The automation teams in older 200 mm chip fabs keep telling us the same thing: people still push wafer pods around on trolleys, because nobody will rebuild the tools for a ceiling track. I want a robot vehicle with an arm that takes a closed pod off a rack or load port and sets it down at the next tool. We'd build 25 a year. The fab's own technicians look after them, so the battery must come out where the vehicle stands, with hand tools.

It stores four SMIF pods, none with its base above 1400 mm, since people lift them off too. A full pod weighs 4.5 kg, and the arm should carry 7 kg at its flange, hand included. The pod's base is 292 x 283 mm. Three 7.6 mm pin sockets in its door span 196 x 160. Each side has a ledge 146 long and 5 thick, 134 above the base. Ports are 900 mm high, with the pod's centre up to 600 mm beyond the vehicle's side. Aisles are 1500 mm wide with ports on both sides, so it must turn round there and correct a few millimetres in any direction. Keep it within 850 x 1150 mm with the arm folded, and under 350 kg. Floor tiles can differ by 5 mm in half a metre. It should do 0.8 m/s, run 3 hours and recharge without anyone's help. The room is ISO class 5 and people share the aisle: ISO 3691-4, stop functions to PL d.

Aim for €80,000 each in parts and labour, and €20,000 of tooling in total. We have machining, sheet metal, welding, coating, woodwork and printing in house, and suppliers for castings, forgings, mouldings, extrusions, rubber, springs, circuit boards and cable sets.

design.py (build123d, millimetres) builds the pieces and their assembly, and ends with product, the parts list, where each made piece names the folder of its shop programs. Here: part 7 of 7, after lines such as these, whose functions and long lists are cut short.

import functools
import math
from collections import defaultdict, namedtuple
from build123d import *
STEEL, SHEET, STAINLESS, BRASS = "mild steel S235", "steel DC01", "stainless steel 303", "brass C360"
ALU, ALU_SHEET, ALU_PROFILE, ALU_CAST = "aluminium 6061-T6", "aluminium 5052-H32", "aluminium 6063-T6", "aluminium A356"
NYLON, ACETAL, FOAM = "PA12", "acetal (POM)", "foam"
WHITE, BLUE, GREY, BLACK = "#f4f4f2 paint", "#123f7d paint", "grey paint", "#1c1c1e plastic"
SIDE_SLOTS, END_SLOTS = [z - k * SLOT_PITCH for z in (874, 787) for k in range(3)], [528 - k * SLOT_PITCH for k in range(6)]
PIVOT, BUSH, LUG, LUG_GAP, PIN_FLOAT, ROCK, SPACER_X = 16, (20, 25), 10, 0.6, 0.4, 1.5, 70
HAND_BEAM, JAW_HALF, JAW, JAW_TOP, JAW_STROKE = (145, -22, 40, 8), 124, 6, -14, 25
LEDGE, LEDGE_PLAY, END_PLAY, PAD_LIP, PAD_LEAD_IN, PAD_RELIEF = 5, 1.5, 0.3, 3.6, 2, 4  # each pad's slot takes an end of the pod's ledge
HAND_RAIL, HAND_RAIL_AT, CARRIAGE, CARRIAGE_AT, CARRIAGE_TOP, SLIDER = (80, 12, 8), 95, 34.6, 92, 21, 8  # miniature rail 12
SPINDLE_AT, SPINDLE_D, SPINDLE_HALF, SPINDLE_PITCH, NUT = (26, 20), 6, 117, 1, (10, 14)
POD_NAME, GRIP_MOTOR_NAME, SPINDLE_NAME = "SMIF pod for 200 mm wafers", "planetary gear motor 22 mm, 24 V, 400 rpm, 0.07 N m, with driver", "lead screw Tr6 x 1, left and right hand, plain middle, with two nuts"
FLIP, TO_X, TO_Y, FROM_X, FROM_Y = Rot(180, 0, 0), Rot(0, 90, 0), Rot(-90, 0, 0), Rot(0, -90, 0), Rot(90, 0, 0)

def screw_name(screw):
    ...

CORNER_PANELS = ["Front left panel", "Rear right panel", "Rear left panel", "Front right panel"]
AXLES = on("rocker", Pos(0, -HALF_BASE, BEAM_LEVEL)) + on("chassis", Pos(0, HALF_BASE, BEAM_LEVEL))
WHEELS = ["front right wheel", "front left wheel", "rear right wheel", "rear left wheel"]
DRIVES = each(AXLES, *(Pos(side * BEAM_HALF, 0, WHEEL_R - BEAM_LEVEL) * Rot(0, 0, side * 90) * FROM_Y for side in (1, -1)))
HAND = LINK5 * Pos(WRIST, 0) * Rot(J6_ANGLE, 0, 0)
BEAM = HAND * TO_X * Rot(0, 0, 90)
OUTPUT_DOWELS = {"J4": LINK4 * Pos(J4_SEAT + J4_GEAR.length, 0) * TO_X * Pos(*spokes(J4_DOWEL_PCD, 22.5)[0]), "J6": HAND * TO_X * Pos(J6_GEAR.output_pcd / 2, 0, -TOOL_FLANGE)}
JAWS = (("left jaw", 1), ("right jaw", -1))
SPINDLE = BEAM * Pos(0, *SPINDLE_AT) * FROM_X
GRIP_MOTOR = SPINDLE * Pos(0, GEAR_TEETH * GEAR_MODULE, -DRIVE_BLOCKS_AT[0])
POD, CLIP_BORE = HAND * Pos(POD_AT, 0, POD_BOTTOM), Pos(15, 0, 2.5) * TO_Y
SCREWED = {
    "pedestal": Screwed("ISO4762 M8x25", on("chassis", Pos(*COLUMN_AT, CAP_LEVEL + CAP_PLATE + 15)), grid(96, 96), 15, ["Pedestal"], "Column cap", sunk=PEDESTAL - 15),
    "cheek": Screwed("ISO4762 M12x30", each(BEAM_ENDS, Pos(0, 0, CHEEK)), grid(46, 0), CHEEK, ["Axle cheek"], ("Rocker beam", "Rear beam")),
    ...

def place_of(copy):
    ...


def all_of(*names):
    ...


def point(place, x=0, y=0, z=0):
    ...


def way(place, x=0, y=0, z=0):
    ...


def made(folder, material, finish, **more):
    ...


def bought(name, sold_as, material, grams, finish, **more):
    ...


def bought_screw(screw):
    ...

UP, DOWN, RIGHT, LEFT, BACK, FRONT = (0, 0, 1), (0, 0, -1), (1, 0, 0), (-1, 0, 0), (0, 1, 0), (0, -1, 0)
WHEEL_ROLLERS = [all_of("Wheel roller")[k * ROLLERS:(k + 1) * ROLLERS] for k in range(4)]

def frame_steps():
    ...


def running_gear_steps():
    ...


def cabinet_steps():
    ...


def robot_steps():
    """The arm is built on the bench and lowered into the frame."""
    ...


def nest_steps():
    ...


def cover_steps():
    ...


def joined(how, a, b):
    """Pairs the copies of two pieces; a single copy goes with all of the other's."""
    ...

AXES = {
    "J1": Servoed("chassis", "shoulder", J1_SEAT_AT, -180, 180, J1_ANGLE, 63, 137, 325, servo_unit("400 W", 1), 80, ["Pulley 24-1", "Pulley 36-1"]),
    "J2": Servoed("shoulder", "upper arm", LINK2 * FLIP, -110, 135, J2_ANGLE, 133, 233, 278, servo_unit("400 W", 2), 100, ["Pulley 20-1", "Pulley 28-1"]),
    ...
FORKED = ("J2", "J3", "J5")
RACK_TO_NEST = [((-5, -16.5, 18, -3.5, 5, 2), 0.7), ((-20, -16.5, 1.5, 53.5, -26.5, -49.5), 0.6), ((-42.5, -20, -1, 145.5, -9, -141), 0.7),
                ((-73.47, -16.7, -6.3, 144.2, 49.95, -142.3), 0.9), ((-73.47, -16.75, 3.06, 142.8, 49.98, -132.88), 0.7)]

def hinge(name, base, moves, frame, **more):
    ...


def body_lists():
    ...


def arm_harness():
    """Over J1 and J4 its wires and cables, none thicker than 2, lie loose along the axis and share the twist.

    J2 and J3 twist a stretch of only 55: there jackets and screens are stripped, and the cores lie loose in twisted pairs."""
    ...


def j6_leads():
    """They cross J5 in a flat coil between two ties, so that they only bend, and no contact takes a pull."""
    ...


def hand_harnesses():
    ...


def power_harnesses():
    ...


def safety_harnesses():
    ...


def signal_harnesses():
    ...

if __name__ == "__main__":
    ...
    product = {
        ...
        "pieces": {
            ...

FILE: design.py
            "Pulley 16": bought("Pulley 16", "timing pulley HTD 5M, 16 teeth, 9 mm belt, bore 11 with keyway", "steel", 33, "steel"),
            "Pulley 30": bought("Pulley 30", "timing pulley HTD 3M, 30 teeth, 6 mm belt, bore 8 with keyway", ALU, 13, "aluminium"),
            "Pulley 40": bought("Pulley 40", "timing pulley HTD 3M, 40 teeth, 6 mm belt, bolted ring", ALU, 14, "aluminium"),
            "Large pulley key": bought("Large pulley key", "parallel key DIN 6885 A 4 x 4 x 10", "steel C45", 1.1, "bright steel"),
            "Small pulley key": bought("Small pulley key", "parallel key DIN 6885 A 2 x 2 x 6", "steel C45", 0.2, "bright steel"),
            "Large pulley washer": bought("Large pulley washer", "large washer 4.3 x 15 x 1.5", "stainless steel 304", 2, "stainless steel"),
            "Small pulley washer": bought("Small pulley washer", "large washer 3.2 x 12 x 1.5", "stainless steel 304", 1.2, "stainless steel"),
            "J1 belt": bought("J1 belt", "timing belt round-tooth 5 mm, 9 wide, endless, 280 long", "rubber", 10, "black rubber", flexible=True),
            "J2 belt": bought("J2 belt", "timing belt round-tooth 5 mm, 9 wide, endless, 375 long", "rubber", 13, "black rubber", flexible=True),
            "J3 belt": bought("J3 belt", "timing belt round-tooth 5 mm, 9 wide, endless, 460 long", "rubber", 16, "black rubber", flexible=True),
            "J4 belt": bought("J4 belt", "timing belt round-tooth 3 mm, 6 wide, endless, 189 long", "rubber", 3, "black rubber", flexible=True),
            "J5 belt": bought("J5 belt", "timing belt round-tooth 3 mm, 6 wide, endless, 360 long", "rubber", 5, "black rubber", flexible=True),
            "Hand beam": made("hand_beam", ALU, "aluminium"),
            "Centring plug": made("centring_plug", STAINLESS, "stainless steel"),
            "Flange dowel": bought("Flange dowel", "ISO2338 5x12", "steel", 2, "bright steel"),
            "Jaw stop": bought("Jaw stop", "ISO2338 5x14", "steel", 2, "bright steel"),
            "Hand rail": bought("Hand rail", "profile rail and carriage miniature 12, standard, 80 long, 2.84 kN", "bearing steel", 45, "ground steel"),
            "Hand carriage": bought("Hand carriage", "profile rail and carriage miniature 12, standard, 80 long, 2.84 kN", "bearing steel", 34, "ground steel"),
            "Left slider": made("left_slider", ALU, "aluminium"),
            "Right slider": made("right_slider", ALU, "aluminium"),
            "Jaw": made("jaw", ALU, "aluminium"),
            "Jaw dowel": bought("Jaw dowel", "ISO2338 3x12", "steel", 0.7, "bright steel"),
            "Jaw pad": made("jaw_pad", ACETAL, "white plastic"),
            "Jaw sensor": bought("Jaw sensor", "miniature photoelectric sensor 24 V, PNP, side looking, with lead", "PBT", 8, BLACK),
            "Jaw cover": made("jaw_cover", ALU_SHEET, "aluminium"),
            "Jaw clip": bought("Jaw clip", "screw-on cable clamp for a 2.5 mm lead", "PA6", 1, BLACK),
            "Drive block": made("drive_block", ACETAL, BLACK),
            "Lead screw": bought("Lead screw", SPINDLE_NAME, "stainless steel", 45, "stainless steel"),
            "Lead nut": bought("Lead nut", SPINDLE_NAME, "bronze", 6, "bronze"),
            "Grip gear": made("grip_gear", BRASS, "brass"),
            "Grip motor": bought("Grip motor", GRIP_MOTOR_NAME, "steel", 85, "steel"),
            "Grip motor shaft": bought("Grip motor shaft", GRIP_MOTOR_NAME, "steel C45", 4, "bright steel"),
            "Hand hood": made("hand_hood", NYLON, BLACK),
            "Hood back": made("hood_back", "ABS", BLACK),
            "Camera": bought("Camera", "smart camera with display and light, 24 V 6 W", "aluminium case", 380, BLACK),
            "Hand box": bought("Hand box", "sensor and actuator box 24 V, with network switch", "PBT", 90, "grey plastic"),
            "Pod shell": bought("Pod shell", POD_NAME, "PC", 900, "clear", prop=True),
            "Pod door": bought("Pod door", POD_NAME, "PC", 600, "#55525f plastic", prop=True),
            "Pod handle": bought("Pod handle", POD_NAME, "PC", 120, BLACK, prop=True),
            **{screw_name(joint.screw): bought_screw(joint.screw) for joint in SCREWED.values()},
        },
        "bodies": body_lists(),
        "joins": [
            *joined("weld", ["Rocker lug", "Rocker stop", "Skirt guard", "Side upright", "Scanner post", "End rail-2", "End rail-4", "Column"], "Chassis plate"), *joined("weld", ["Side upright", "Scanner post"], "Top plate"),
            *joined("weld", "End upright", ["End rail-1", "End rail-3"]), *joined("weld", "End upright", ["End rail-2", "End rail-4"]),
            *joined("weld", "Lacing bar", ["Side upright-1", "Side upright-2"]), *joined("weld", "Lacing bar", ["Side upright-3", "Side upright-4"]),
            *joined("weld", "Side upright", "Shelf bearer"), *joined("weld", ["Column", "Side upright-4", "End upright-4", "Scanner post-2"], "Column cap"),
            *joined("weld", ["Hood corner", "Console"], "Hood cheek"), *joined("weld", "Console rib", "Console"), *joined("weld", "Post plug", "Post"),
            *joined("weld", "Bracket gusset", sorted(2 * all_of("Scanner bracket"))), *joined("press", "Clinch nut", "Battery tray"),

            *joined("weld", "Side slat", sorted(len(SIDE_SLOTS) * all_of("Vent panel"))), *joined("weld", "End slat", sorted(len(END_SLOTS) * all_of("End door"))),
            *joined("weld", "Door rest", [f"Side upright-{k}" for k in (2, 1, 3, 4)]), *joined("weld", "Door hook", [copy for copy in all_of("Side door", "End door") for _ in range(2)]),
            *joined("press", "Cheek dowel", 4 * ["Rocker beam"] + 4 * ["Rear beam"]), *joined("press", "Post dowel", sorted(2 * all_of("Post plug"))), *joined("press", "Nest dowel", sorted(2 * all_of("Nest arm"))),
            *joined("press", "Deck grommet", "Top plate"), *joined("press", "Post grommet", "Post"), *joined("press", "Chassis grommet", "Chassis plate"),
            *joined("press", "Rocker bush", "Rocker beam"), *joined("press", "Foot dowel", "Pedestal"), *joined("press", ["J1 liner", "J4 liner"], ["Shoulder", "Forearm"]),
            *joined("press", [f"J{k} seal" for k in range(1, 6)], ["Shoulder", "Upper arm", "Elbow", "Forearm", "Wrist"]),
            *joined("press", [f"{j} bearing outer ring" for j in FORKED], ["Upper arm", "Elbow", "Wrist"]),
            *joined("press", "Output dowel", [f"{j} reducer output" for j in OUTPUT_DOWELS]), *joined("press", "Forearm plug", "Forearm"),
            *joined("press", ["Centring plug", "Flange dowel", "Jaw stop"], "Hand beam"), *joined("press", "Lead nut", ["Left slider", "Right slider"]),
            *joined("press", "Jaw dowel", 2 * ["Left slider"] + 2 * ["Right slider"]), *joined("press", ["J2 liner", "J3 liner", "J5 liner"], ["J2 trunnion", "J3 trunnion", "Wrist"]),
            *joined("glue", "Saddle gasket", "Saddle"), *joined("glue", "Elbow gasket", "Elbow cap"),
            *joined("glue", "Side filter", "Vent panel"), *joined("glue", "End filter", "End door"),  # the filters peel off self-adhesive hook tape
            *joined("glue", "End bezel", "End door"), *joined("glue", "Side bezel", ["Rear left panel", "Rear right panel"]),
            *joined("glue", "Light lens", CORNER_PANELS), *joined("glue", "Hood back", "Hand hood"),
        ],
        "joints": [
            hinge("rocker", "chassis", "rocker", AXLES[0][1] * TO_Y, range=[-ROCK, ROCK], holds_by="load"),  # the floor tilts it against two preloaded rubber springs, as far as the steel stops
            *(hinge(wheel, body, wheel, place) | {"axis": [1, 0, 0]} for wheel, (body, place) in zip(WHEELS, DRIVES)),
            *(hinge(j, a.on, a.moves, a.frame, range=[round(a.low - a.drawn, 1), round(a.high - a.drawn, 1)]) for j, a in AXES.items()),
            *(hinge(f"{j} input", a.on, f"{j} input", a.frame) for j, a in AXES.items() if a.pulleys),
            *(hinge(f"{j} motor", a.on, f"{j} motor", place_of(a.motor[1])) for j, a in AXES.items()),
            *({"name": jaw, "type": "slide", "on": "hand", "moves": jaw, "at": point(BEAM, side * CARRIAGE_AT, 0, CARRIAGE_TOP), "axis": way(BEAM, side), "range": [0, JAW_STROKE]} for jaw, side in JAWS),
            hinge("spindle", "hand", "spindle", SPINDLE), hinge("grip motor", "hand", "grip motor", GRIP_MOTOR),
            {"name": "pod", "type": "slide", "on": "hand", "moves": "pod", "at": point(POD), "axis": [0, 0, 1], "range": [0, LEDGE_PLAY], "holds_by": "load"},
        ],
        "stops": [*({"joint": "right jaw", "at": at, "between": ["Hand carriage-2", pin]} for at, pin in zip((0, JAW_STROKE), all_of("Jaw stop"))),
                  *({"joint": "rocker", "at": at, "between": ["Rocker beam-1", stop]} for at, stop in zip((ROCK, -ROCK), all_of("Rocker stop"))),
                  *({"joint": "pod", "at": at, "between": ["Pod handle-2", "Jaw pad-1"]} for at in (0, LEDGE_PLAY))],
        "couples": [
            *({"follows": f"{j} input" if a.pulleys else f"{j} motor", "drive": j, "ratio": -a.ratio, "between": all_of(f"{j} wave generator", f"{j} reducer output"), "unit": True} for j, a in AXES.items()),
            *({"follows": f"{j} motor", "drive": f"{j} input", "between": a.pulleys, "belt": f"{j} belt-1"} for j, a in AXES.items() if a.pulleys),
            {"follows": "spindle", "drive": "left jaw", "ratio": 360 / SPINDLE_PITCH, "between": ["Lead screw-1", "Lead nut-1"], "unit": True},  # its lead of 3.3 degrees locks itself
            {"follows": "right jaw", "drive": "spindle", "ratio": SPINDLE_PITCH / 360, "between": ["Lead nut-2", "Lead screw-1"], "unit": True},
            {"follows": "grip motor", "drive": "spindle", "ratio": -1, "between": all_of("Grip gear")},
        ],
        "drives": [
            *({"joint": j, "by": a.motor[:2], "rated": a.rated, "peak": a.peak, "speed": a.speed, "brake": True} for j, a in AXES.items()),
            # The amplifiers give no more than the motors' rated 8.3 A, and sideways 4.4 A (18 N m). A brake gives 13 N m, or 1.8 m/s2 if all four drop at speed; a wheel lifts from 2.4
            *({"joint": wheel, "by": [f"Wheel gearbox-{k}", f"Wheel shaft-{k}"], "rated": 34, "peak": 34, "speed": 510, "brake": True} for k, wheel in enumerate(WHEELS, 1)),
            {"joint": "left jaw", "by": all_of("Grip motor", "Grip motor shaft"), "rated": 60, "peak": 120, "speed": 6.7},
        ],
        "tools": [{"on": "Tool flange-1", "at": point(HAND), "payload_kg": 7}],
        "rolls": {"along": [0, -1, 0], "wheels": [[wheel, *rollers] for wheel, rollers in zip(WHEELS, WHEEL_ROLLERS)]},
        "bends": [[buffer, "Rocker beam-1"] for buffer in all_of("Rocker buffer")],
        "carries": [*({"on": [nest], "newtons": 50} for nest in all_of("Lower nest plate", "Upper nest plate")), {"on": all_of("Front deck", "Rear deck"), "newtons": 1300}],  # 150 kg in all
        "order": (frame_steps() + running_gear_steps() + cabinet_steps() + robot_steps() + nest_steps() + cover_steps()
                  + [{"put": all_of("Pod shell", "Pod door", "Pod handle"), "from": list(RIGHT), "travel": 260,
                      "aside": {copy: way(BEAM, side * JAW_STROKE) for jaw, side in JAWS for copy in body_lists()[jaw]}}]),
        # Rails: battery 51.2 V, whose management tells the PC the charge by CAN. The pickup, or a cable charger in the service socket, charges it through the 40 A charge fuse.
        # Behind the 50 A main fuse, the key switch starts the converter; the safety controller closes the contactor, and watches its mirror contact.
        #   48 V 40 A: inverter, 230 V 6 A, arm controller, arm cables, and by the Arm harness each arm motor (1260 W in all) with its 24 V brake and encoder.
        #   48 V 2 x 20 A: the wheel amplifiers, and by one harness each the wheel motors with brake and encoder.
        #   48 V 7.5 A, ahead of the contactor: converter, 24 V 8 A, distribution board: PC and screen 4 A, router 1 A, safety controller and scanners 3 A, fans 2 A, lights and nest sensors 1 A.
        #   24 V 1 A from the arm controller, through the arm and the two outside leads: hand box, grip motor, camera and jaw sensors.
        # The wheels (34 A) and the arm (28 A) never run together. The inverter's earth is bonded to bare steel of the frame, and goes on by the cables to controller, foot and motors.
        # Both stop buttons and the scanners go to the safety controller. It stops the arm controller, and has the wheels ramped down at 1.5 m/s2 (SS1: 0.6 s and 0.27 m from full speed).
        # It watches the ramp by the four sin/cos encoders; at rest, or if a wheel strays, it takes off torque (STO) and drops the brakes (SBC), each on two channels, and on a fault opens the contactor.
        # The same encoders give it the way and speed of travel, by which it picks each scanner's field; the docking field holds only below 0.3 m/s.
        # It has the wheels' brakes lifted while the release button is held; a dead vehicle is freed by the four brake levers. The pendant lifts the arm's brakes one by one.
        # The PC finds the vehicle's place from the range data of the two floor scanners, which reach it through the router.
        "harnesses": [arm_harness(), j6_leads(), *hand_harnesses(), *power_harnesses(), *safety_harnesses(), *signal_harnesses()],
        "show": [
            *({"move": dict(zip(AXES, angles)), "seconds": seconds} for angles, seconds in RACK_TO_NEST),
            {"move": {"left jaw": JAW_STROKE}, "seconds": 3.8},
            {"move": {"roll": 400}, "seconds": 1.5},
        ],
        "spec": {"grams": 280000, "volts": 48, "watts": 600, "run_hours": 3},
    }
